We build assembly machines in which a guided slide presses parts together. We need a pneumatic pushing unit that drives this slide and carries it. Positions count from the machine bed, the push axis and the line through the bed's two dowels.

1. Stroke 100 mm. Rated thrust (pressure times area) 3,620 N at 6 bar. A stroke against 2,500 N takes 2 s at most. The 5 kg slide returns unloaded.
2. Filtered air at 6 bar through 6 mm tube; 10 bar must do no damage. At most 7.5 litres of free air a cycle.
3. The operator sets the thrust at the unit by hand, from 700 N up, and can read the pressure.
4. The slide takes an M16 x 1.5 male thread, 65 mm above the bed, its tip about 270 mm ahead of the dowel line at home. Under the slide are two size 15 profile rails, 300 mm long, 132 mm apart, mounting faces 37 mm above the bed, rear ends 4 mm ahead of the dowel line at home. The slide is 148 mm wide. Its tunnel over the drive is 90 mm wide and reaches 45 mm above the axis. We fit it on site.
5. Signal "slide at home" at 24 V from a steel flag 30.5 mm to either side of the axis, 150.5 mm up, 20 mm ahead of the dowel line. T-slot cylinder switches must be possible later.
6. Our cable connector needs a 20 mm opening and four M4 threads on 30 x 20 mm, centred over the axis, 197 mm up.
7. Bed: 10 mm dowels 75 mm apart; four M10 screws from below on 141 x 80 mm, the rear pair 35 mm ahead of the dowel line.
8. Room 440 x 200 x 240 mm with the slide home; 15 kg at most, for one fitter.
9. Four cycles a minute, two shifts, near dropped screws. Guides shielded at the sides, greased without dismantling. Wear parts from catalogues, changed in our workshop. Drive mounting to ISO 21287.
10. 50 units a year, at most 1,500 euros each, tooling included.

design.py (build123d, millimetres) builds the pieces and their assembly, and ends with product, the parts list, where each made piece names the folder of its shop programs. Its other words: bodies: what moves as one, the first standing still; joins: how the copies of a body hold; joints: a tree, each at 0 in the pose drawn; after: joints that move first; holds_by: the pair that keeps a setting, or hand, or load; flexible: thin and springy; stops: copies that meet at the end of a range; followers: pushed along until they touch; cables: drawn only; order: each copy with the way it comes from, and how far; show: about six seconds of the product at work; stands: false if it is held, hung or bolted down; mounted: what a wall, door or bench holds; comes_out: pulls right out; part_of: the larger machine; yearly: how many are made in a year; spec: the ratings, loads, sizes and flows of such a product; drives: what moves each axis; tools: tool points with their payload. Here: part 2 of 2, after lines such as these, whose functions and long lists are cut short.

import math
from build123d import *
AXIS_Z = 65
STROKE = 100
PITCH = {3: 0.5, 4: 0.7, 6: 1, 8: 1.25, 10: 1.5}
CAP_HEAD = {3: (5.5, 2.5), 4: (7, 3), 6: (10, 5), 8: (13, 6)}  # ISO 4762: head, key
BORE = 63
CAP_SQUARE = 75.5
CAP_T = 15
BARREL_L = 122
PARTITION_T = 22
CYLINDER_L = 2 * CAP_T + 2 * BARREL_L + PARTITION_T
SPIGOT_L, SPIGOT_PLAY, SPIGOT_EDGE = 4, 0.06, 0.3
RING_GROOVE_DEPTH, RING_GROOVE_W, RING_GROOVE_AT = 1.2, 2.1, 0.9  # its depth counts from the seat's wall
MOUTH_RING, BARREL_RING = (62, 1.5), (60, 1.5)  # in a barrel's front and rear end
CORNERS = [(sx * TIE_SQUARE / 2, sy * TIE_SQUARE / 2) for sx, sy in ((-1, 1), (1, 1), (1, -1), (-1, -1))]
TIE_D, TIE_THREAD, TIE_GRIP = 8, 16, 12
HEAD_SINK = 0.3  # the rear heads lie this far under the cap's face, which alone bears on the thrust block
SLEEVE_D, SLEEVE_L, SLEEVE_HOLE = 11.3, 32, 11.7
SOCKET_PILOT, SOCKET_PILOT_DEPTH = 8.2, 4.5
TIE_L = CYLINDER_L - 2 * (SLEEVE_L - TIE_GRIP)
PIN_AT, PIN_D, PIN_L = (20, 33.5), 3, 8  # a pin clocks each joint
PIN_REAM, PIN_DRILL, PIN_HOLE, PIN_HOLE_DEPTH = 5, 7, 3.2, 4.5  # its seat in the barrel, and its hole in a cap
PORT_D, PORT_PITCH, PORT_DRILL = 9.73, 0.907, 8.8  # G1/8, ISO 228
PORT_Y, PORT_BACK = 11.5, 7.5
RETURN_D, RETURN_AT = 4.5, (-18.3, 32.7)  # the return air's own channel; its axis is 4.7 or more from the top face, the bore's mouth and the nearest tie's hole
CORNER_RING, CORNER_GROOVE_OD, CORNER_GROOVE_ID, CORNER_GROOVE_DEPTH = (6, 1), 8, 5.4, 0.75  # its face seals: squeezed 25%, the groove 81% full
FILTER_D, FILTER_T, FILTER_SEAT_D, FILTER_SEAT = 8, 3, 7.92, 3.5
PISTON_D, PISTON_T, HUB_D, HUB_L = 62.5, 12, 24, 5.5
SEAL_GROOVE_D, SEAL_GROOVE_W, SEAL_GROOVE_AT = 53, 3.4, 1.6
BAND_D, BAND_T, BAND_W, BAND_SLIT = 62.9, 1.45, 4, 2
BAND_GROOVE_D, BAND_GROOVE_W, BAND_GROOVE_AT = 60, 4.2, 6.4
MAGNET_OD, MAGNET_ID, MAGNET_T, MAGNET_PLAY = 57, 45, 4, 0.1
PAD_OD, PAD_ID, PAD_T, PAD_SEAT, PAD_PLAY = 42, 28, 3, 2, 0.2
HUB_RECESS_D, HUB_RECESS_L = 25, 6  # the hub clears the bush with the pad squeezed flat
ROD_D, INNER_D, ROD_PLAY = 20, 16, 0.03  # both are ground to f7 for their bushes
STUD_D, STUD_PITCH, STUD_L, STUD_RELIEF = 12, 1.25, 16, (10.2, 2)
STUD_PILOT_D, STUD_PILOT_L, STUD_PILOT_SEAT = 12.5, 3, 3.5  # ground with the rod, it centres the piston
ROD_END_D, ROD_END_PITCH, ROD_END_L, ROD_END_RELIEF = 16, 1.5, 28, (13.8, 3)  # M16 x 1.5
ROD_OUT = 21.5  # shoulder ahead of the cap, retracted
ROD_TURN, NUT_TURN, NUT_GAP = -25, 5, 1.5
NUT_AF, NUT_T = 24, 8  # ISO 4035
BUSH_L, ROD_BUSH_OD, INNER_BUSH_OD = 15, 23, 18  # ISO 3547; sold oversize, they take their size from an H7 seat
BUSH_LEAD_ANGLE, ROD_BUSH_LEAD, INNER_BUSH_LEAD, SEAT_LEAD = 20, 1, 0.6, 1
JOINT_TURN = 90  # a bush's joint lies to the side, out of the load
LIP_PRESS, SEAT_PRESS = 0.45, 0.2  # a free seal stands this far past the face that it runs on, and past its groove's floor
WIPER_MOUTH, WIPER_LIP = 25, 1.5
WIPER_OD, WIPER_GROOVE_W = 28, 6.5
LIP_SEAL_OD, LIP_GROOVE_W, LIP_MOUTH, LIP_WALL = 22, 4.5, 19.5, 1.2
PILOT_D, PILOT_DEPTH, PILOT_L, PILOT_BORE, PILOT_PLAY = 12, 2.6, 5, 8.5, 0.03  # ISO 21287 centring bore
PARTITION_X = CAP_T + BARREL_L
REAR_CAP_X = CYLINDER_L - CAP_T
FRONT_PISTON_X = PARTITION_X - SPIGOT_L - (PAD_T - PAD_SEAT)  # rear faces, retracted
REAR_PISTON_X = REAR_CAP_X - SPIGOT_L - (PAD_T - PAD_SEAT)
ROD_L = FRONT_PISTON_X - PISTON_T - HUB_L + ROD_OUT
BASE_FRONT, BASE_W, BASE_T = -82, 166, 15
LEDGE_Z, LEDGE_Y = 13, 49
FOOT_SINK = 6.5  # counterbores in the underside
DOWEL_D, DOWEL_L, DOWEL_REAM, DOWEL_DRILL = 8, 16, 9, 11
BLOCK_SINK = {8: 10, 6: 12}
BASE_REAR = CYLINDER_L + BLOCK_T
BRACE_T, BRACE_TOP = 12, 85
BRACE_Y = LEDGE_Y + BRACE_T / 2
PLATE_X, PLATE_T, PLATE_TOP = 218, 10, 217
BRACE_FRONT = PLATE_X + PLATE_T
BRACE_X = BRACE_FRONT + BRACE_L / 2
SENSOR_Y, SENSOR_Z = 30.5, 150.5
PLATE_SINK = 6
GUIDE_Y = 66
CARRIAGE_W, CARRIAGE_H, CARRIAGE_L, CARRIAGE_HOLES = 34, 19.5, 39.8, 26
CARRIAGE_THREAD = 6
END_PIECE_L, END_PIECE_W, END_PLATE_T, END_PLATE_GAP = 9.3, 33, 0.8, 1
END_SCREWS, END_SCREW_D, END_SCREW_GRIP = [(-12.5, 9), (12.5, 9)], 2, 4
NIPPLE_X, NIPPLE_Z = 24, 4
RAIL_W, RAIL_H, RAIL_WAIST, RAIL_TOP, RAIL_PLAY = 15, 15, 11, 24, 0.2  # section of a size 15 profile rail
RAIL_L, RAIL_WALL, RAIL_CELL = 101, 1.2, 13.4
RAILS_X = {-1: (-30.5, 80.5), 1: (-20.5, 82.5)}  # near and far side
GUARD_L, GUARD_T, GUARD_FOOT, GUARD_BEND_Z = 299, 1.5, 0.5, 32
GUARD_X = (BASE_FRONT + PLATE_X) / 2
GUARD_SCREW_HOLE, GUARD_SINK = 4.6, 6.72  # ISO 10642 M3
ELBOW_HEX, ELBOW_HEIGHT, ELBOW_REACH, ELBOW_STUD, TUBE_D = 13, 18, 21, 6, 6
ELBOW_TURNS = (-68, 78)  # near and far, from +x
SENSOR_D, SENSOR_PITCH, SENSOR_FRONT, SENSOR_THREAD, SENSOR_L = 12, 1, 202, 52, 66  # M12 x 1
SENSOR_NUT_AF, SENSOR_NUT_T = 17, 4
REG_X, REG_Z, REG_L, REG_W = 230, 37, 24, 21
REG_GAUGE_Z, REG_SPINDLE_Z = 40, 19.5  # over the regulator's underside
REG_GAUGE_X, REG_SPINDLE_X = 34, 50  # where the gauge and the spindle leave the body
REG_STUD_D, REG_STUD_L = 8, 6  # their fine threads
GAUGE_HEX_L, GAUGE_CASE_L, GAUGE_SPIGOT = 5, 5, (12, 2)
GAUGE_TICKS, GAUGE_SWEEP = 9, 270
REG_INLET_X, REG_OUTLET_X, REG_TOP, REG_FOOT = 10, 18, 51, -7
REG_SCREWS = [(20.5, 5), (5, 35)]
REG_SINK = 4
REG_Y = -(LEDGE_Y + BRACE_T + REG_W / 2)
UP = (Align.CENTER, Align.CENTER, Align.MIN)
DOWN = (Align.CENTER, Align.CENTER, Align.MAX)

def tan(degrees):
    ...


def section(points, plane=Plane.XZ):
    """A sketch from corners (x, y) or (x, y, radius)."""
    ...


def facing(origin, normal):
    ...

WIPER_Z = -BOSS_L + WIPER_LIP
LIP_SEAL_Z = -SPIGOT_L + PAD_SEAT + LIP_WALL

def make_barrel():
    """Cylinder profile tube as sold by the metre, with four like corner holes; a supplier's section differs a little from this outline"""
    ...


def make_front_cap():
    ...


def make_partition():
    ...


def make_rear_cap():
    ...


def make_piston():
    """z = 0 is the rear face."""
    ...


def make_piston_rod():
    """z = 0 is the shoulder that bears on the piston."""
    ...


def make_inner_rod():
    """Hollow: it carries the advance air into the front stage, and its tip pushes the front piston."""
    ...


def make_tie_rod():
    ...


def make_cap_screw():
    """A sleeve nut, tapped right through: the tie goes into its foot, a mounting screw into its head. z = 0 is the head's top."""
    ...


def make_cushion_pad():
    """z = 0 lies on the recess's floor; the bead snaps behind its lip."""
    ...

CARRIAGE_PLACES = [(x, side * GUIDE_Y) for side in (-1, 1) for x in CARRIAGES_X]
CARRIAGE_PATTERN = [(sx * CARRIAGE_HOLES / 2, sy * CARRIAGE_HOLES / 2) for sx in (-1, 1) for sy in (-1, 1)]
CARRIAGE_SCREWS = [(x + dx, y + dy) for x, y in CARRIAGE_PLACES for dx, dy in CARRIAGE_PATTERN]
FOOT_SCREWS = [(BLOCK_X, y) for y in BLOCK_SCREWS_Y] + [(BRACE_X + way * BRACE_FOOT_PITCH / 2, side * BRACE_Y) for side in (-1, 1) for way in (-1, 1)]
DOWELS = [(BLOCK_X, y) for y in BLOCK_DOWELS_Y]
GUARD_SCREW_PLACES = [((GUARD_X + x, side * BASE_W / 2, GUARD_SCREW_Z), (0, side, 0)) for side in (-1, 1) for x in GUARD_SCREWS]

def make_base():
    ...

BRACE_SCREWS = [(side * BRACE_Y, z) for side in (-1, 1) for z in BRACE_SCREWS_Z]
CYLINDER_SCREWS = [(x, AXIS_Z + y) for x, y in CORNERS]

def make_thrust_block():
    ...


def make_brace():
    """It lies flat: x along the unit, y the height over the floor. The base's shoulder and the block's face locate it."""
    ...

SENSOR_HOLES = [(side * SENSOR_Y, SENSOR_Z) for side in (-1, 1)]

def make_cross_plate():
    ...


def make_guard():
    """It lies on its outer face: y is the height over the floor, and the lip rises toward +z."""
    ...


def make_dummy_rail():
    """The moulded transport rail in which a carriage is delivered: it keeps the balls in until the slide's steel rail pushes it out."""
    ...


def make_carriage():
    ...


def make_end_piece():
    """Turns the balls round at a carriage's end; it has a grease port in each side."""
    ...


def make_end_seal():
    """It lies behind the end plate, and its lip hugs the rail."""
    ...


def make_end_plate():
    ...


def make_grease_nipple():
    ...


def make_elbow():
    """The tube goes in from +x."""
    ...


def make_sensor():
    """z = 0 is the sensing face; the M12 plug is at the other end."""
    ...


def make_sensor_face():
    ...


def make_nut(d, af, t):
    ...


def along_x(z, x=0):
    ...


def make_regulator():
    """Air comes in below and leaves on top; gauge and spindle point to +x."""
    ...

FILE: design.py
def make_regulator_collar():
    with BuildPart() as collar:
        revolve(section([(TUBE_D / 2 + 0.1, -7), (4, -7), (4, 1), (6.2, 1), (6.2, 2.5), (5.7, 3), (TUBE_D / 2 + 0.6, 3), (TUBE_D / 2 + 0.1, 2.5)]), Axis.Z)
    return collar.part


def make_regulator_spindle():
    """Bush, lock nut, spindle and knurled knob."""
    with BuildPart() as spindle:
        Cylinder(REG_STUD_D / 2, REG_STUD_L, align=DOWN)
        Cylinder(5.5, 2, align=UP)
        with BuildSketch(Plane.XY.offset(2)):
            RegularPolygon(6.5, 6, major_radius=False)
        extrude(amount=3.5)
        Cylinder(2, 11, align=UP)
        with BuildSketch(Plane.XY.offset(10)):
            Circle(5.2)
            with PolarLocations(5.4, 12):
                Circle(0.6, mode=Mode.SUBTRACT)
        extrude(amount=5.8)
    return spindle.part


def make_gauge_hexagon():
    with BuildPart() as hexagon:
        with BuildSketch():
            RegularPolygon(8, 6, major_radius=False)
        extrude(amount=GAUGE_HEX_L)
        Cylinder(REG_STUD_D / 2, REG_STUD_L, align=DOWN)
        with Locations((0, 0, GAUGE_HEX_L)):
            Cylinder(GAUGE_SPIGOT[0] / 2, GAUGE_SPIGOT[1], align=DOWN, mode=Mode.SUBTRACT)
    return hexagon.part


def make_gauge_case():
    with BuildPart() as case:
        Cylinder(7.8, GAUGE_CASE_L, align=UP)
        with Locations((0, 0, -GAUGE_SPIGOT[1])):
            Cylinder(GAUGE_SPIGOT[0] / 2, GAUGE_CASE_L + 2 * GAUGE_SPIGOT[1], align=UP)
        with BuildSketch(Plane.XY.offset(GAUGE_CASE_L + GAUGE_SPIGOT[1])):  # the dial's ticks and its hand
            with PolarLocations(4.6, GAUGE_TICKS, 90 - GAUGE_SWEEP / 2, GAUGE_SWEEP, endpoint=True):
                Rectangle(1.4, 0.3)
            Rectangle(3.5, 0.4, rotation=90 + GAUGE_SWEEP / 2, align=(Align.MIN, Align.CENTER))
        extrude(amount=-0.2, mode=Mode.SUBTRACT)
    return case.part


def make_gauge_bezel():
    with BuildPart() as bezel:
        with BuildSketch():
            Circle(8.2)
            with PolarLocations(8.4, 20):
                Circle(0.7, mode=Mode.SUBTRACT)
        extrude(amount=3)
        Hole(GAUGE_SPIGOT[0] / 2)
    return bezel.part


def make_wiper_seal():
    """The wiper looks out at -z, the sealing lips open to +z."""
    r, o, h = (ROD_D - ROD_PLAY) / 2, WIPER_OD / 2, WIPER_GROOVE_W - 0.5
    with BuildPart() as seal:
        revolve(section([(r - 0.2, -1), (r + 0.6, -1.2), (WIPER_MOUTH / 2 - 0.3, -0.3), (WIPER_MOUTH / 2 - 0.3, 0), (o - 0.1, 0), (o - 0.2, 2.5), (o + SEAT_PRESS, h - 1), (o - 0.4, h), (o - 1.2, h), (r + 2, 3),
                         (r + 1.2, h), (r + 0.4, h), (r - LIP_PRESS, h - 1), (r + 0.4, 2.5), (r + 0.4, 0.3)]), Axis.Z)
    return seal.part


def make_lip_seal():
    """The lips open to -z, toward the front stage."""
    r, o, h = (INNER_D - ROD_PLAY) / 2, LIP_SEAL_OD / 2, LIP_GROOVE_W
    with BuildPart() as seal:
        revolve(section([(r + 0.2, h), (o - 0.2, h), (o - 0.15, 2.8), (o + SEAT_PRESS, 1.2), (o - 0.35, 0.5), (o - 1, 0.5), (r + 1.5, 2.4), (r + 1, 0.5), (r + 0.35, 0.5), (r - LIP_PRESS, 1.2), (r + 0.15, 2.8)]), Axis.Z)
    return seal.part


def make_piston_seal():
    """Double-acting, with a grease pocket between its two lips; z = 0 is its middle."""
    r, o, h = SEAL_GROOVE_D / 2 - SEAT_PRESS, BORE / 2 + LIP_PRESS, SEAL_GROOVE_W / 2 - 0.2
    with BuildPart() as seal:
        revolve(section([(r, -h), (r + 0.8, -h), (r + 1.4, -h + 0.5), (o - 0.6, -h), (o, -h + 0.2), (o, -h + 0.8), (o - 0.4, 0), (o, h - 0.8), (o, h - 0.2), (o - 0.6, h), (r + 1.4, h - 0.5), (r + 0.8, h), (r, h)]), Axis.Z)
    return seal.part


def make_bush(bore, od, lead):
    with BuildPart() as bush:
        Cylinder(od / 2, BUSH_L, align=UP)
        chamfer(bush.edges().filter_by(GeomType.CIRCLE), lead, lead * tan(BUSH_LEAD_ANGLE), reference=bush.faces().filter_by(GeomType.CYLINDER)[0])
        Hole(bore / 2)
        chamfer(bush.edges().filter_by(GeomType.CIRCLE).filter_by(lambda e: abs(e.radius - bore / 2) < 0.01), (od - bore) / 10)
        with Locations((0, -od / 2, 0)):  # the strip's joint
            Box(0.1 + 0.008 * od, od, BUSH_L, align=UP, mode=Mode.SUBTRACT)
    return bush.part


def make_guide_band():
    with BuildPart() as band:
        Cylinder(BAND_D / 2, BAND_W, align=UP)
        Hole(BAND_D / 2 - BAND_T)
        with Locations((0, BAND_D / 2, 0)):
            Box(BAND_SLIT, 4 * BAND_T, BAND_W, align=UP, mode=Mode.SUBTRACT)
    return band.part


def make_centring_sleeve():
    with BuildPart() as sleeve:
        Cylinder((PILOT_D - PILOT_PLAY) / 2, PILOT_L, align=UP)
        chamfer(sleeve.edges().filter_by(GeomType.CIRCLE), SPIGOT_EDGE)
        Hole(PILOT_BORE / 2)
    return sleeve.part


def make_magnet():
    with BuildPart() as magnet:
        Cylinder(MAGNET_OD / 2, MAGNET_T, align=UP)
        Hole(MAGNET_ID / 2)
    return magnet.part


def make_vent_filter():
    with BuildPart() as disc:
        Cylinder(FILTER_D / 2, FILTER_T, align=UP)
        with PolarLocations(1.5, 3):
            Hole(0.9)
    return disc.part


def make_o_ring(bore, cord):
    with BuildPart() as ring:
        Torus((bore + cord) / 2, cord / 2)
    return ring.part


def make_dowel(d, length):
    with BuildPart() as dowel:
        Cylinder(d / 2, length, align=UP)
        chamfer(dowel.edges().filter_by(GeomType.CIRCLE), d / 10)
    return dowel.part


def make_socket_screw(d, length):
    head, key = CAP_HEAD[d]
    lead = min(0.12 * d, 0.6)
    with BuildPart() as screw:
        revolve(section([(0, -length), (d / 2 - lead, -length), (d / 2, lead - length), (d / 2, 0), (head / 2, 0), (head / 2, 0.9 * d), (head / 2 - 0.08 * d, d), (0, d)]), Axis.Z)
        with BuildSketch(Plane.XY.offset(d)):
            RegularPolygon(key / 2, 6, major_radius=False)
        extrude(amount=-0.55 * d, mode=Mode.SUBTRACT)
    return screw.part


def make_guard_screw():
    """ISO 10642 M3 x 8."""
    with BuildPart() as screw:
        revolve(section([(0, -8), (1.2, -8), (1.5, -7.7), (1.5, 1.5 - GUARD_SINK / 2), (GUARD_SINK / 2, 0), (0, 0)]), Axis.Z)
        with BuildSketch():
            RegularPolygon(1, 6, major_radius=False)
        extrude(amount=-1.3, mode=Mode.SUBTRACT)
    return screw.part


def on_axis(x, turn=0):
    """The place of a cylinder piece whose origin lies at x."""
    return Pos(x, 0, AXIS_Z) * Location(Plane.YZ) * Rot(0, 0, turn)


def upright(x):
    return Location(Plane.YZ.offset(x))


FLIP = Rot(180, 0, 0)
BARRELS_X = (CAP_T, PARTITION_X + PARTITION_T)
PISTONS_X = (FRONT_PISTON_X, REAR_PISTON_X)
RING_AT = RING_GROOVE_AT + RING_GROOVE_W / 2
JOINT_FACES = [(CAP_T, 1), (PARTITION_X, -1), (PARTITION_X + PARTITION_T, 1), (REAR_CAP_X, -1)]  # each spigot's root, and the way that it points
REGULATOR = Pos(REG_X, REG_Y, REG_Z)
SENSOR = Pos(0, -SENSOR_Y, SENSOR_Z) * upright(SENSOR_FRONT)
ELBOWS = [Pos(CYLINDER_L - PORT_BACK, side * PORT_Y, AXIS_Z + CAP_SQUARE / 2) * Rot(0, 0, turn) for side, turn in zip((-1, 1), ELBOW_TURNS)]

if __name__ == "__main__":
    barrel, piston, tie_rod, cap_screw, guide_band, cushion_pad = make_barrel(), make_piston(), make_tie_rod(), make_cap_screw(), make_guide_band(), make_cushion_pad()
    brace, guard, dummy_rail = make_brace(), make_guard(), make_dummy_rail()
    carriage, end_piece, end_seal, end_plate = make_carriage(), make_end_piece(), make_end_seal(), make_end_plate()
    nipple, elbow, collar = make_grease_nipple(), make_elbow(), make_regulator_collar()
    piston_seal, magnet, dowel, pin = make_piston_seal(), make_magnet(), make_dowel(DOWEL_D, DOWEL_L), make_dowel(PIN_D, PIN_L)
    mouth_ring, barrel_ring, corner_ring = make_o_ring(*MOUTH_RING), make_o_ring(*BARREL_RING), make_o_ring(*CORNER_RING)
    m3, m4, m6, m8, guard_screw = make_socket_screw(3, 25), make_socket_screw(4, 12), make_socket_screw(6, 16), make_socket_screw(8, 20), make_guard_screw()
    assembly = Compound(children=[
        Pos(0, 0, 0) * make_base(),  # Base-1
        upright(CYLINDER_L) * make_thrust_block(),  # Thrust block-1
        *[Pos(BRACE_X, side * BRACE_Y + BRACE_T / 2, 0) * Location(Plane.XZ) * brace for side in (-1, 1)],  # Brace
        upright(PLATE_X) * make_cross_plate(),  # Cross plate-1
        *[Location(Plane((GUARD_X, side * (BASE_W / 2 + GUARD_T), 0), x_dir=(side, 0, 0), z_dir=(0, -side, 0))) * guard for side in (-1, 1)],  # Guard
        *[Pos(x, y, LEDGE_Z - DOWEL_L / 2) * dowel for x, y in DOWELS],  # Dowel
        *[Pos(x, y, FOOT_SINK) * FLIP * m6 for x, y in FOOT_SCREWS],  # Foot screw
        *[upright(BASE_REAR - BLOCK_SINK[6]) * Pos(y, z) * m6 for y, z in BRACE_SCREWS],  # Block screw
        *[upright(PLATE_X + PLATE_SINK) * Pos(y, z) * FLIP * m6 for y, z in BRACE_SCREWS],  # Plate screw
        *[upright(BASE_REAR - BLOCK_SINK[8]) * Pos(y, z) * m8 for y, z in CYLINDER_SCREWS],  # Cylinder screw
        *[facing(*place) * Pos(0, 0, GUARD_T) * guard_screw for place in GUARD_SCREW_PLACES],  # Guard screw
        *[Pos(x, y, LEDGE_Z) * carriage for x, y in CARRIAGE_PLACES],  # Carriage
        *[Pos(x, y, LEDGE_Z) * Rot(0, 0, turn) * end_piece for x, y in CARRIAGE_PLACES for turn in (180, 0)],  # Carriage end piece
        *[Pos(x, y, LEDGE_Z) * Rot(0, 0, turn) * end_seal for x, y in CARRIAGE_PLACES for turn in (180, 0)],  # Carriage end seal
        *[Pos(x, y, LEDGE_Z) * Rot(0, 0, turn) * end_plate for x, y in CARRIAGE_PLACES for turn in (180, 0)],  # Carriage end plate
        *[facing((x + NIPPLE_X, y + math.copysign(END_PIECE_W / 2, y), LEDGE_Z + NIPPLE_Z), (0, y, 0)) * nipple for x, y in CARRIAGE_PLACES],  # Grease nipple
        *[Pos(x, y, FOOT_SINK) * FLIP * m4 for x, y in CARRIAGE_SCREWS],  # Carriage screw
        *[Pos(x, side * GUIDE_Y, LEDGE_Z) * dummy_rail for side in (-1, 1) for x in RAILS_X[side]],  # Dummy rail
        on_axis(0) * make_front_cap(),  # Front cap-1
        *[on_axis(x) * barrel for x in BARRELS_X],  # Barrel
        on_axis(PARTITION_X) * make_partition(),  # Partition-1
        on_axis(REAR_CAP_X) * make_rear_cap(),  # Rear cap-1
        *[on_axis(SLEEVE_L - TIE_GRIP) * Pos(at) * tie_rod for at in CORNERS],  # Tie rod
        *[place * Pos(at) * turn * cap_screw for place, turn in ((on_axis(0), FLIP), (on_axis(CYLINDER_L - HEAD_SINK), Rot(0, 0, 0))) for at in CORNERS],  # Cap screw
        on_axis(CYLINDER_L - PILOT_DEPTH) * make_centring_sleeve(),  # Centring sleeve-1
        *[on_axis(x + RING_AT) * mouth_ring for x in BARRELS_X],  # Mouth O-ring
        *[on_axis(x + BARREL_L - RING_AT) * barrel_ring for x in BARRELS_X],  # Barrel O-ring
        *[on_axis(x + way * CORNER_GROOVE_DEPTH / 2) * Pos(RETURN_AT) * corner_ring for x, way in JOINT_FACES],  # Corner O-ring
        *[on_axis(x + way * (PIN_REAM - PIN_L / 2) - PIN_L / 2) * Pos(PIN_AT) * pin for x, way in JOINT_FACES],  # Barrel pin
        *[facing((x + way * (SPIGOT_L - PAD_SEAT), 0, AXIS_Z), (way, 0, 0)) * cushion_pad for x, way in JOINT_FACES],  # Cushion pad
        on_axis(CAP_T + SPIGOT_L - HUB_RECESS_L - BUSH_L, JOINT_TURN) * make_bush(ROD_D, ROD_BUSH_OD, ROD_BUSH_LEAD),  # Rod bush-1
        on_axis(PARTITION_X + PARTITION_T + SPIGOT_L - HUB_RECESS_L - BUSH_L, JOINT_TURN) * make_bush(INNER_D, INNER_BUSH_OD, INNER_BUSH_LEAD),  # Partition bush-1
        on_axis(WIPER_Z) * make_wiper_seal(),  # Rod seal-1
        on_axis(PARTITION_X + LIP_SEAL_Z) * make_lip_seal(),  # Partition seal-1
        Pos(PARTITION_X + PARTITION_T / 2, 0, AXIS_Z - CAP_SQUARE / 2 + FILTER_SEAT - FILTER_T) * make_vent_filter(),  # Vent filter-1
        *[on_axis(x) * piston for x in PISTONS_X],  # Piston
        *[on_axis(x - SEAL_GROOVE_AT - SEAL_GROOVE_W / 2) * piston_seal for x in PISTONS_X],  # Piston seal
        *[on_axis(x - BAND_GROOVE_AT - (BAND_GROOVE_W + BAND_W) / 2) * guide_band for x in PISTONS_X],  # Guide band
        *[on_axis(x - PISTON_T + MAGNET_PLAY) * magnet for x in PISTONS_X],  # Ring magnet
        on_axis(FRONT_PISTON_X - PISTON_T - HUB_L, ROD_TURN) * make_piston_rod(),  # Piston rod-1
        on_axis(REAR_PISTON_X - PISTON_T - HUB_L) * make_inner_rod(),  # Inner rod-1
        on_axis(-ROD_OUT - NUT_GAP - NUT_T, NUT_TURN) * make_nut(ROD_END_D, NUT_AF, NUT_T),  # Rod nut-1
        *[place * elbow for place in ELBOWS],  # Elbow
        SENSOR * make_sensor(),  # Sensor-1
        SENSOR * make_sensor_face(),  # Sensor face-1
        SENSOR * Pos(0, 0, BRACE_FRONT - SENSOR_FRONT) * make_nut(SENSOR_D, SENSOR_NUT_AF, SENSOR_NUT_T),  # Sensor nut-1
        REGULATOR * make_regulator(),  # Regulator-1
        *[REGULATOR * place * collar for place in (Pos(REG_INLET_X, 0, REG_FOOT) * FLIP, Pos(REG_OUTLET_X, 0, REG_TOP))],  # Regulator collar
        REGULATOR * Location(along_x(REG_SPINDLE_Z, REG_SPINDLE_X)) * make_regulator_spindle(),  # Regulator spindle-1
        REGULATOR * Location(along_x(REG_GAUGE_Z, REG_GAUGE_X)) * make_gauge_hexagon(),  # Gauge hexagon-1
        REGULATOR * Location(along_x(REG_GAUGE_Z, REG_GAUGE_X + GAUGE_HEX_L)) * make_gauge_case(),  # Gauge case-1
        REGULATOR * Location(along_x(REG_GAUGE_Z, REG_GAUGE_X + GAUGE_HEX_L + GAUGE_CASE_L)) * make_gauge_bezel(),  # Gauge bezel-1
        *[REGULATOR * facing((x, REG_SINK - REG_W / 2, z), (0, -1, 0)) * m3 for x, z in REG_SCREWS],  # Regulator screw
    ])


def copies(name, numbers):
    return [f"{name}-{n}" for n in (range(1, numbers + 1) if isinstance(numbers, int) else numbers)]


def thread(male, d, pitch, start, end):
    return {"male": male, "d": d, "pitch": pitch, "from": list(start), "to": list(end)}


def end_screw(male, way, y, z):
    return thread(male, END_SCREW_D, 0.4, (way * CARRIAGE_L / 2, y, z), (way * (CARRIAGE_L / 2 - END_SCREW_GRIP), y, z))


def put(names, way, travel):
    return {"put": [names] if isinstance(names, str) else names, "from": list(way), "travel": travel}


FRONT, REAR, NEAR, FAR, ABOVE, BELOW = (-1, 0, 0), (1, 0, 0), (0, -1, 0), (0, 1, 0), (0, 0, 1), (0, 0, -1)
SUPPLY_BAR, MOST_BAR, WORK_FORCE = 6, 10, 2500
REG_BAR, REG_FLOW = 8, 130  # the most that a regulator of this class sets, and passes in litres of free air a minute
CARRIAGE = "ball guide carriage, size 15, slim, 34 x 60, 7.2 kN, with end seals, on its transport rail"
REGULATOR_UNIT = f"in-line pressure regulator with gauge and return check, 6 mm push-in, inlet to {MOST_BAR} bar, outlet 1 to {REG_BAR} bar, {REG_FLOW} l/min"
SENSOR_UNIT = "inductive proximity sensor M12 x 1, 4 mm, PNP, 10 to 30 V DC, M12 plug"
REGULATOR_PARTS = ["Regulator-1", *copies("Regulator collar", 2), "Regulator spindle-1", "Gauge hexagon-1", "Gauge case-1", "Gauge bezel-1"]
GUIDES = ["near front guide", "near rear guide", "far front guide", "far rear guide"]
RAIL_EXIT = BASE_FRONT - RAIL_L / 2 - 5  # a dummy rail's middle, once it is clear of the front carriage
ADVANCE_AREA = math.pi / 4 * (2 * BORE**2 - INNER_D**2)
FORCE_A_BAR = ADVANCE_AREA / 10
ADVANCE_SPEED = round(REG_FLOW * 1e6 / 60 / ADVANCE_AREA / (WORK_FORCE / FORCE_A_BAR + 1))  # mm/s against the working load
ROD_TIP = [-ROD_OUT - ROD_END_L, 0, AXIS_Z]


def piston_group(name, n, rod):
    return {"group": name, "steps": [{"put": [f"Piston-{n}"]}, put(f"Ring magnet-{n}", FRONT, 12), put(f"Piston seal-{n}", REAR, 10), put(f"Guide band-{n}", FRONT, 14), put(rod, FRONT, 20)]}


def barrel_group(name, n):
    return {"group": name, "steps": [{"put": [f"Barrel-{n}"]}, *[put([f"Barrel pin-{k}", f"Corner O-ring-{k}"], way, 10) for k, way in ((2 * n - 1, FRONT), (2 * n, REAR))]]}


def guide_group(name, n):
    ends = [copy for piece in ("piece", "seal", "plate") for copy in copies(f"Carriage end {piece}", (2 * n - 1, 2 * n))]
    return {"group": name, "steps": [{"put": [f"Carriage-{n}", *ends, f"Dummy rail-{n}"]}, put(f"Grease nipple-{n}", NEAR if n < 3 else FAR, 10)]}


def elbow_mouth(k):
    return list((ELBOWS[k] * Pos(ELBOW_REACH - 3, 0, ELBOW_HEIGHT)).position)


product = {
    "name": "Pneumatic pushing unit with a two-stage cylinder, 63 x 100",
    "yearly": 50,
    "pieces": {
        "Base": {"folder": "base", "material": "mild steel S235", "finish": "blackened steel"},
        "Thrust block": {"folder": "thrust_block", "material": "aluminium 6061-T6", "finish": "aluminium"},
        "Brace": {"folder": "brace", "material": "aluminium 6061-T6", "finish": "aluminium"},
        "Cross plate": {"folder": "cross_plate", "material": "aluminium 6061-T6", "finish": "aluminium",
                        "threads": [thread(False, SENSOR_D, SENSOR_PITCH, (x, y, 0), (x, y, PLATE_T)) for x, y in SENSOR_HOLES]},
        "Guard": {"folder": "guard", "material": "stainless steel 304", "finish": "stainless steel"},
        "Front cap": {"folder": "front_cap", "material": "aluminium 6061-T6", "finish": "#b4bac6 anodised aluminium"},
        "Barrel": {"folder": "barrel", "material": "aluminium 6063-T6", "finish": "#cdd6d9 anodised aluminium"},
        "Partition": {"folder": "partition", "material": "aluminium 6061-T6", "finish": "#b4bac6 anodised aluminium"},
        "Rear cap": {"folder": "rear_cap", "material": "aluminium 6061-T6", "finish": "#b4bac6 anodised aluminium"},
        "Tie rod": {"folder": "tie_rod", "material": "steel C45", "finish": "zinc steel",
                    "threads": [thread(True, TIE_D, PITCH[TIE_D], (0, 0, 0), (0, 0, TIE_THREAD)), thread(True, TIE_D, PITCH[TIE_D], (0, 0, TIE_L), (0, 0, TIE_L - TIE_THREAD))]},
        "Cap screw": {"folder": "cap_screw", "material": "free-cutting steel 11SMnPb30", "finish": "zinc steel",
                      "threads": [thread(False, TIE_D, PITCH[TIE_D], (0, 0, -SOCKET_PILOT_DEPTH), (0, 0, -SLEEVE_L))]},
        "Piston": {"folder": "piston", "material": "aluminium 6061-T6", "finish": "aluminium", "threads": [thread(False, STUD_D, STUD_PITCH, (0, 0, STUD_PILOT_SEAT - PISTON_T - HUB_L), (0, 0, 0))]},
        "Piston rod": {"folder": "piston_rod", "material": "stainless steel 303", "finish": "stainless steel",
                       "threads": [thread(True, STUD_D, STUD_PITCH, (0, 0, STUD_L), (0, 0, STUD_PILOT_L + STUD_RELIEF[1])),
                                   thread(True, ROD_END_D, ROD_END_PITCH, (0, 0, -ROD_L - ROD_END_L), (0, 0, -ROD_L - ROD_END_RELIEF[1]))]},
        "Inner rod": {"folder": "inner_rod", "material": "stainless steel 304", "finish": "stainless steel", "threads": [thread(True, STUD_D, STUD_PITCH, (0, 0, STUD_L), (0, 0, STUD_PILOT_L + STUD_RELIEF[1]))]},
        "Cushion pad": {"folder": "cushion_pad", "material": "TPU", "finish": "#6a1f1a rubber"},
        "Guide band": {"bought": "slit piston guide ring 63 x 60 x 4", "material": "acetal (POM)", "finish": "white plastic", "grams": 1.6, "flexible": True},
        "Centring sleeve": {"bought": "centring sleeve 12 x 5 for ISO 21287 cylinders", "material": "stainless steel", "finish": "stainless steel", "grams": 2.2},
        "Piston seal": {"bought": "pneumatic double-lip piston seal 63 x 53 x 3", "material": "polyurethane rubber", "finish": "#6a1f1a rubber", "grams": 2.9},
        "Rod seal": {"bought": "pneumatic rod seal with wiper 20 x 28 x 6", "material": "polyurethane rubber", "finish": "#4a1512 rubber", "grams": 1.9},
        "Partition seal": {"bought": "pneumatic rod seal 16 x 22 x 4, u-cup", "material": "polyurethane rubber", "finish": "#6a1f1a rubber", "grams": 0.7},
        "Mouth O-ring": {"bought": "ORING 62x1.5", "material": "rubber NBR"},
        "Barrel O-ring": {"bought": "ORING 60x1.5", "material": "rubber NBR"},
        "Corner O-ring": {"bought": "ORING 6x1", "material": "rubber NBR"},
        "Rod bush": {"bought": "wrapped composite bush 20 x 23 x 15", "material": "mild steel strip with sintered bronze and PTFE lining", "finish": "tin-plated steel", "grams": 11.4},
        "Partition bush": {"bought": "wrapped composite bush 16 x 18 x 15", "material": "mild steel strip with sintered bronze and PTFE lining", "finish": "tin-plated steel", "grams": 6},
        "Ring magnet": {"bought": "ring magnet 57 x 45 x 4, bonded ferrite, 0.25 T, magnetised along", "material": "bonded ferrite", "finish": "dark grey plastic", "grams": 13.7},
        "Vent filter": {"bought": "sintered bronze filter disc 8 x 3", "material": "sintered bronze", "finish": "bronze", "grams": 0.8},
        "Barrel pin": {"bought": "ISO2338 3x8"},
        "Rod nut": {"bought": "ISO4035 M16x1.5", "finish": "zinc steel"},
        "Elbow": {"bought": "push-in elbow G1/8, 6 mm tube, all metal, swivelling, 16 bar", "material": "brass", "finish": "nickel", "grams": 22,
                  "threads": [thread(True, PORT_D, PORT_PITCH, (0, 0, 0), (0, 0, -ELBOW_STUD))]},
        "Carriage": {"bought": CARRIAGE, "material": "bearing steel", "finish": "ground steel", "grams": 135,
                     "threads": [thread(False, 4, PITCH[4], (x, y, 0), (x, y, CARRIAGE_THREAD)) for x, y in CARRIAGE_PATTERN] + [end_screw(False, way, *at) for way in (-1, 1) for at in END_SCREWS]},
        "Carriage end piece": {"bought": CARRIAGE, "material": "acetal (POM)", "finish": "#0c9a58 plastic", "grams": 6,
                               "threads": [thread(False, 3, PITCH[3], (NIPPLE_X, side * END_PIECE_W / 2, NIPPLE_Z), (NIPPLE_X, side * (END_PIECE_W / 2 - 5), NIPPLE_Z)) for side in (-1, 1)]},
        "Carriage end seal": {"bought": CARRIAGE, "material": "polyurethane rubber", "finish": "#6f7f35 rubber", "grams": 0.2},
        "Dummy rail": {"bought": CARRIAGE, "material": "PP", "finish": "#0c9a58 plastic", "grams": 6.2},
        "Carriage end plate": {"bought": CARRIAGE, "material": "stainless steel", "finish": "stainless steel", "grams": 3, "threads": [end_screw(True, 1, *at) for at in END_SCREWS]},
        "Grease nipple": {"bought": "grease nipple M3, cone head", "material": "steel", "finish": "zinc steel", "grams": 1.7, "threads": [thread(True, 3, PITCH[3], (0, 0, 0), (0, 0, -4))]},
        "Sensor": {"bought": SENSOR_UNIT, "material": "brass", "finish": "nickel", "grams": 24, "threads": [thread(True, SENSOR_D, SENSOR_PITCH, (0, 0, 0.7), (0, 0, SENSOR_THREAD))]},
        "Sensor face": {"bought": SENSOR_UNIT, "material": "PBT", "finish": "black plastic", "grams": 0.3},
        "Sensor nut": {"bought": "sensor lock nut M12 x 1, 17 across flats", "material": "brass", "finish": "nickel", "grams": 4.5,
                       "threads": [thread(False, SENSOR_D, SENSOR_PITCH, (0, 0, 0), (0, 0, SENSOR_NUT_T))]},
        "Regulator": {"bought": REGULATOR_UNIT, "material": "PBT", "finish": "black plastic", "grams": 38,
                      "threads": [thread(False, REG_STUD_D, 0.75, (x, 0, z), (x - REG_STUD_L, 0, z)) for x, z in ((REG_GAUGE_X, REG_GAUGE_Z), (REG_SPINDLE_X, REG_SPINDLE_Z))]},
        "Regulator collar": {"bought": REGULATOR_UNIT, "material": "acetal (POM)", "finish": "#2a7fd4 plastic", "grams": 0.4},
        "Regulator spindle": {"bought": REGULATOR_UNIT, "material": "brass", "finish": "nickel", "grams": 10, "threads": [thread(True, REG_STUD_D, 0.75, (0, 0, 0), (0, 0, -REG_STUD_L))]},
        "Gauge hexagon": {"bought": REGULATOR_UNIT, "material": "brass", "finish": "nickel", "grams": 6, "threads": [thread(True, REG_STUD_D, 0.75, (0, 0, 0), (0, 0, -REG_STUD_L))]},
        "Gauge case": {"bought": REGULATOR_UNIT, "material": "PBT", "finish": "black plastic", "grams": 2},
        "Gauge bezel": {"bought": REGULATOR_UNIT, "material": "brass", "finish": "chrome", "grams": 2},
        "Dowel": {"bought": "ISO2338 8x16"},
        "Foot screw": {"bought": "ISO4762 M6x16", "finish": "zinc steel"},
        "Block screw": {"bought": "ISO4762 M6x16", "finish": "zinc steel"},
        "Plate screw": {"bought": "ISO4762 M6x16", "finish": "zinc steel"},
        "Cylinder screw": {"bought": "ISO4762 M8x20", "finish": "zinc steel"},
        "Carriage screw": {"bought": "ISO4762 M4x12"},
        "Regulator screw": {"bought": "ISO4762 M3x25", "finish": "blackened steel"},
        "Guard screw": {"bought": "ISO10642 M3x8", "finish": "zinc steel"},
    },

    "bodies": {
        "frame": ["Base-1"],
        "ram": ["Piston-1", "Piston seal-1", "Guide band-1", "Ring magnet-1", "Piston rod-1", "Rod nut-1"],
        "booster": ["Piston-2", "Piston seal-2", "Guide band-2", "Ring magnet-2", "Inner rod-1"],
        **{guide + " rail": [f"Dummy rail-{n}"] for n, guide in enumerate(GUIDES, 1)},
    },
    "joins": [  # the ties and all screws also go in with thread locker
        *[[name, "Base-1", "press"] for name in copies("Dowel", 2)],
        ["Rod bush-1", "Front cap-1", "press"], ["Partition bush-1", "Partition-1", "press"], ["Vent filter-1", "Partition-1", "press"],
        *[[f"Barrel pin-{k}", f"Barrel-{n}", "press"] for n in (1, 2) for k in (2 * n - 1, 2 * n)],
        *[[pad, seat, "snap"] for pad, seat in zip(copies("Cushion pad", 4), ("Front cap-1", "Partition-1", "Partition-1", "Rear cap-1"))],
        *[[f"Ring magnet-{n}", f"Piston-{n}", "glue"] for n in (1, 2)],
        ["Piston rod-1", "Piston-1", "glue"], ["Inner rod-1", "Piston-2", "glue"],  # anaerobic sealant locks these threads and keeps the air from passing the piston
        *[[name, "Regulator-1", "press"] for name in copies("Regulator collar", 2)],  # as sold, they are snapped in over the tube's seal and slide a little to free the tube
    ],
    "joints": [  # both round rods are also free to turn in their bushes
        {"name": "stroke", "type": "slide", "on": "frame", "moves": "ram", "at": [0, 0, AXIS_Z], "axis": list(FRONT), "range": [0, STROKE]},
        {"name": "rear stage", "type": "slide", "on": "frame", "moves": "booster", "at": [PARTITION_X + PARTITION_T / 2, 0, AXIS_Z], "axis": list(FRONT), "range": [0, STROKE]},
        # The guides are passive. Their end seals keep the dummy rails in until the slide's steel rails push them out.
        *[{"name": guide, "type": "slide", "on": "frame", "moves": guide + " rail", "at": [x, y, LEDGE_Z + RAIL_TOP - RAIL_H / 2], "axis": list(FRONT),
           "range": [0, RAILS_X[math.copysign(1, y)][k % 2] - RAIL_EXIT], "comes_out": True, "holds_by": [f"Carriage end seal-{2 * k + 2}", f"Dummy rail-{k + 1}"],
           **({"after": {GUIDES[k - 1]: RAILS_X[math.copysign(1, y)][0] - RAIL_EXIT}} if k % 2 else {})} for k, (guide, (x, y)) in enumerate(zip(GUIDES, CARRIAGE_PLACES))],
    ],
    "stops": [
        {"joint": "stroke", "at": 0, "between": ["Piston-1", "Cushion pad-2"]}, {"joint": "stroke", "at": STROKE, "between": ["Piston-1", "Cushion pad-1"]},
        {"joint": "rear stage", "at": 0, "between": ["Piston-2", "Cushion pad-4"]}, {"joint": "rear stage", "at": STROKE, "between": ["Piston-2", "Cushion pad-3"]},
    ],
    "followers": [{"joint": "rear stage", "between": ["Inner rod-1", "Piston-1"], "toward": 1}],  # air, not a spring, presses the hollow rod against the front piston
    "drives": [{"joint": "stroke", "by": ["Barrel-1", "Piston-1"], "rated": round(SUPPLY_BAR * FORCE_A_BAR), "peak": round(REG_BAR * FORCE_A_BAR), "speed": ADVANCE_SPEED, "brake": False}],
    "tools": [{"on": "Piston rod-1", "at": ROD_TIP, "payload_kg": 5}],
    # No hose or lead is fitted, not even from regulator to elbow. The parent machine brings them, with the valves and the guard round the rod:
    #   air, 6 bar (10 at most), 6.2 litres a cycle: dump valve, which the stop button drops > 5/2 valve > Regulator-1 > Elbow-2 (advance); 5/2 valve > Elbow-1 (return)
    #   24 V DC, 0.2 A: the controller's input card > the M12 plug of Sensor-1 (pin 1 plus, 3 minus, 4 signal). There is no motor, brake, encoder or board.
    "cables": [],
    "order": [
        {"group": "front cap", "steps": [{"put": ["Front cap-1"]}, put("Rod bush-1", REAR, 25), put("Rod seal-1", FRONT, 12), put(["Cushion pad-1", "Mouth O-ring-1"], REAR, 10)]},
        {"group": "partition", "steps": [{"put": ["Partition-1"]}, put("Partition bush-1", REAR, 25), put("Partition seal-1", FRONT, 12), put("Vent filter-1", BELOW, 8),
                                         put(["Cushion pad-2", "Barrel O-ring-1"], FRONT, 10), put(["Cushion pad-3", "Mouth O-ring-2"], REAR, 10)]},
        piston_group("front piston", 1, "Piston rod-1"),
        piston_group("rear piston", 2, "Inner rod-1"),
        barrel_group("front barrel", 1),
        barrel_group("rear barrel", 2),
        {"group": "cylinder", "steps": [
            {"put": ["Rear cap-1"]}, put(["Cushion pad-4", "Barrel O-ring-2"], FRONT, 10), put(copies("Cap screw", range(5, 9)), REAR, 45), put(copies("Tie rod", 4), FRONT, 20),
            put("@rear barrel", FRONT, 275), put("@rear piston", FRONT, 265), put("@partition", FRONT, 150),
            put("@front barrel", FRONT, 130), put("@front piston", FRONT, 130), put("@front cap", FRONT, 75), put(copies("Cap screw", 4), FRONT, 45),
            put("Rod nut-1", FRONT, 32), put(copies("Elbow", 2), ABOVE, 12), put("Centring sleeve-1", REAR, 8)]},
        {"put": ["Base-1"]},
        put(copies("Dowel", 2), ABOVE, 15),
        put("Thrust block-1", ABOVE, 15),
        put(copies("Brace", 2), ABOVE, 110),
        put(copies("Foot screw", 8), BELOW, 30),
        put(copies("Block screw", 4), REAR, 35),
        {"put": ["@cylinder"], "path": [[-10, 0, 0], [0, 0, 100]]},
        put(copies("Cylinder screw", 4), REAR, 35),
        put("Cross plate-1", ABOVE, 120),
        put(copies("Plate screw", 4), FRONT, 30),
        *[step for n, guide in enumerate(GUIDES, 1) for step in (guide_group(guide, n), put("@" + guide, ABOVE, 40))],
        put(copies("Carriage screw", 16), BELOW, 25),
        put("Guard-1", NEAR, 20), put(copies("Guard screw", 4), NEAR, 15),
        put("Guard-2", FAR, 20), put(copies("Guard screw", range(5, 9)), FAR, 15),
        put(REGULATOR_PARTS, NEAR, 30), put(copies("Regulator screw", 2), NEAR, 35),
        put(["Sensor-1", "Sensor face-1"], FRONT, 55), put("Sensor nut-1", REAR, 45),
    ],
    "show": [{"move": {"stroke": STROKE}, "seconds": 1.5, "steady": True}, {"move": {"stroke": STROKE}, "seconds": 0.4}, {"move": {"stroke": 0}, "seconds": 1.2}] * 2,
    "stands": False,
    "mounted": ["Base-1"],
    "part_of": "assembly machine",
    "spec": {
        "size": [395, 179, 217],
        "grams": 12200,
        "mates": [["Piston rod-1", "M16x1.5"], ["Rear cap-1", "G1/8"], ["Base-1", "M10"]],
        "work": [{"drive": "stroke", "by": "fluid", "out": "stroke", "travel": STROKE, "newtons": WORK_FORCE, "rated": round(SUPPLY_BAR * FORCE_A_BAR)}],
        "loads": [{"in": "Barrel-1", "bar": MOST_BAR}, {"in": "Barrel-2", "bar": MOST_BAR}, {"on": "Thrust block-1", "newtons": round(MOST_BAR * FORCE_A_BAR), "way": list(REAR), "at": [CYLINDER_L, 0, AXIS_Z]}],
        "flows": [{"of": "air", "bar": MOST_BAR, "in": elbow_mouth(1), "out": [FRONT_PISTON_X - (PISTON_T + HUB_L - STUD_L) / 2, 0, AXIS_Z]},
                  {"of": "air", "bar": MOST_BAR, "in": elbow_mouth(0), "out": [CAP_T + BARREL_L / 2, 0, AXIS_Z + 22]}],
    },
}
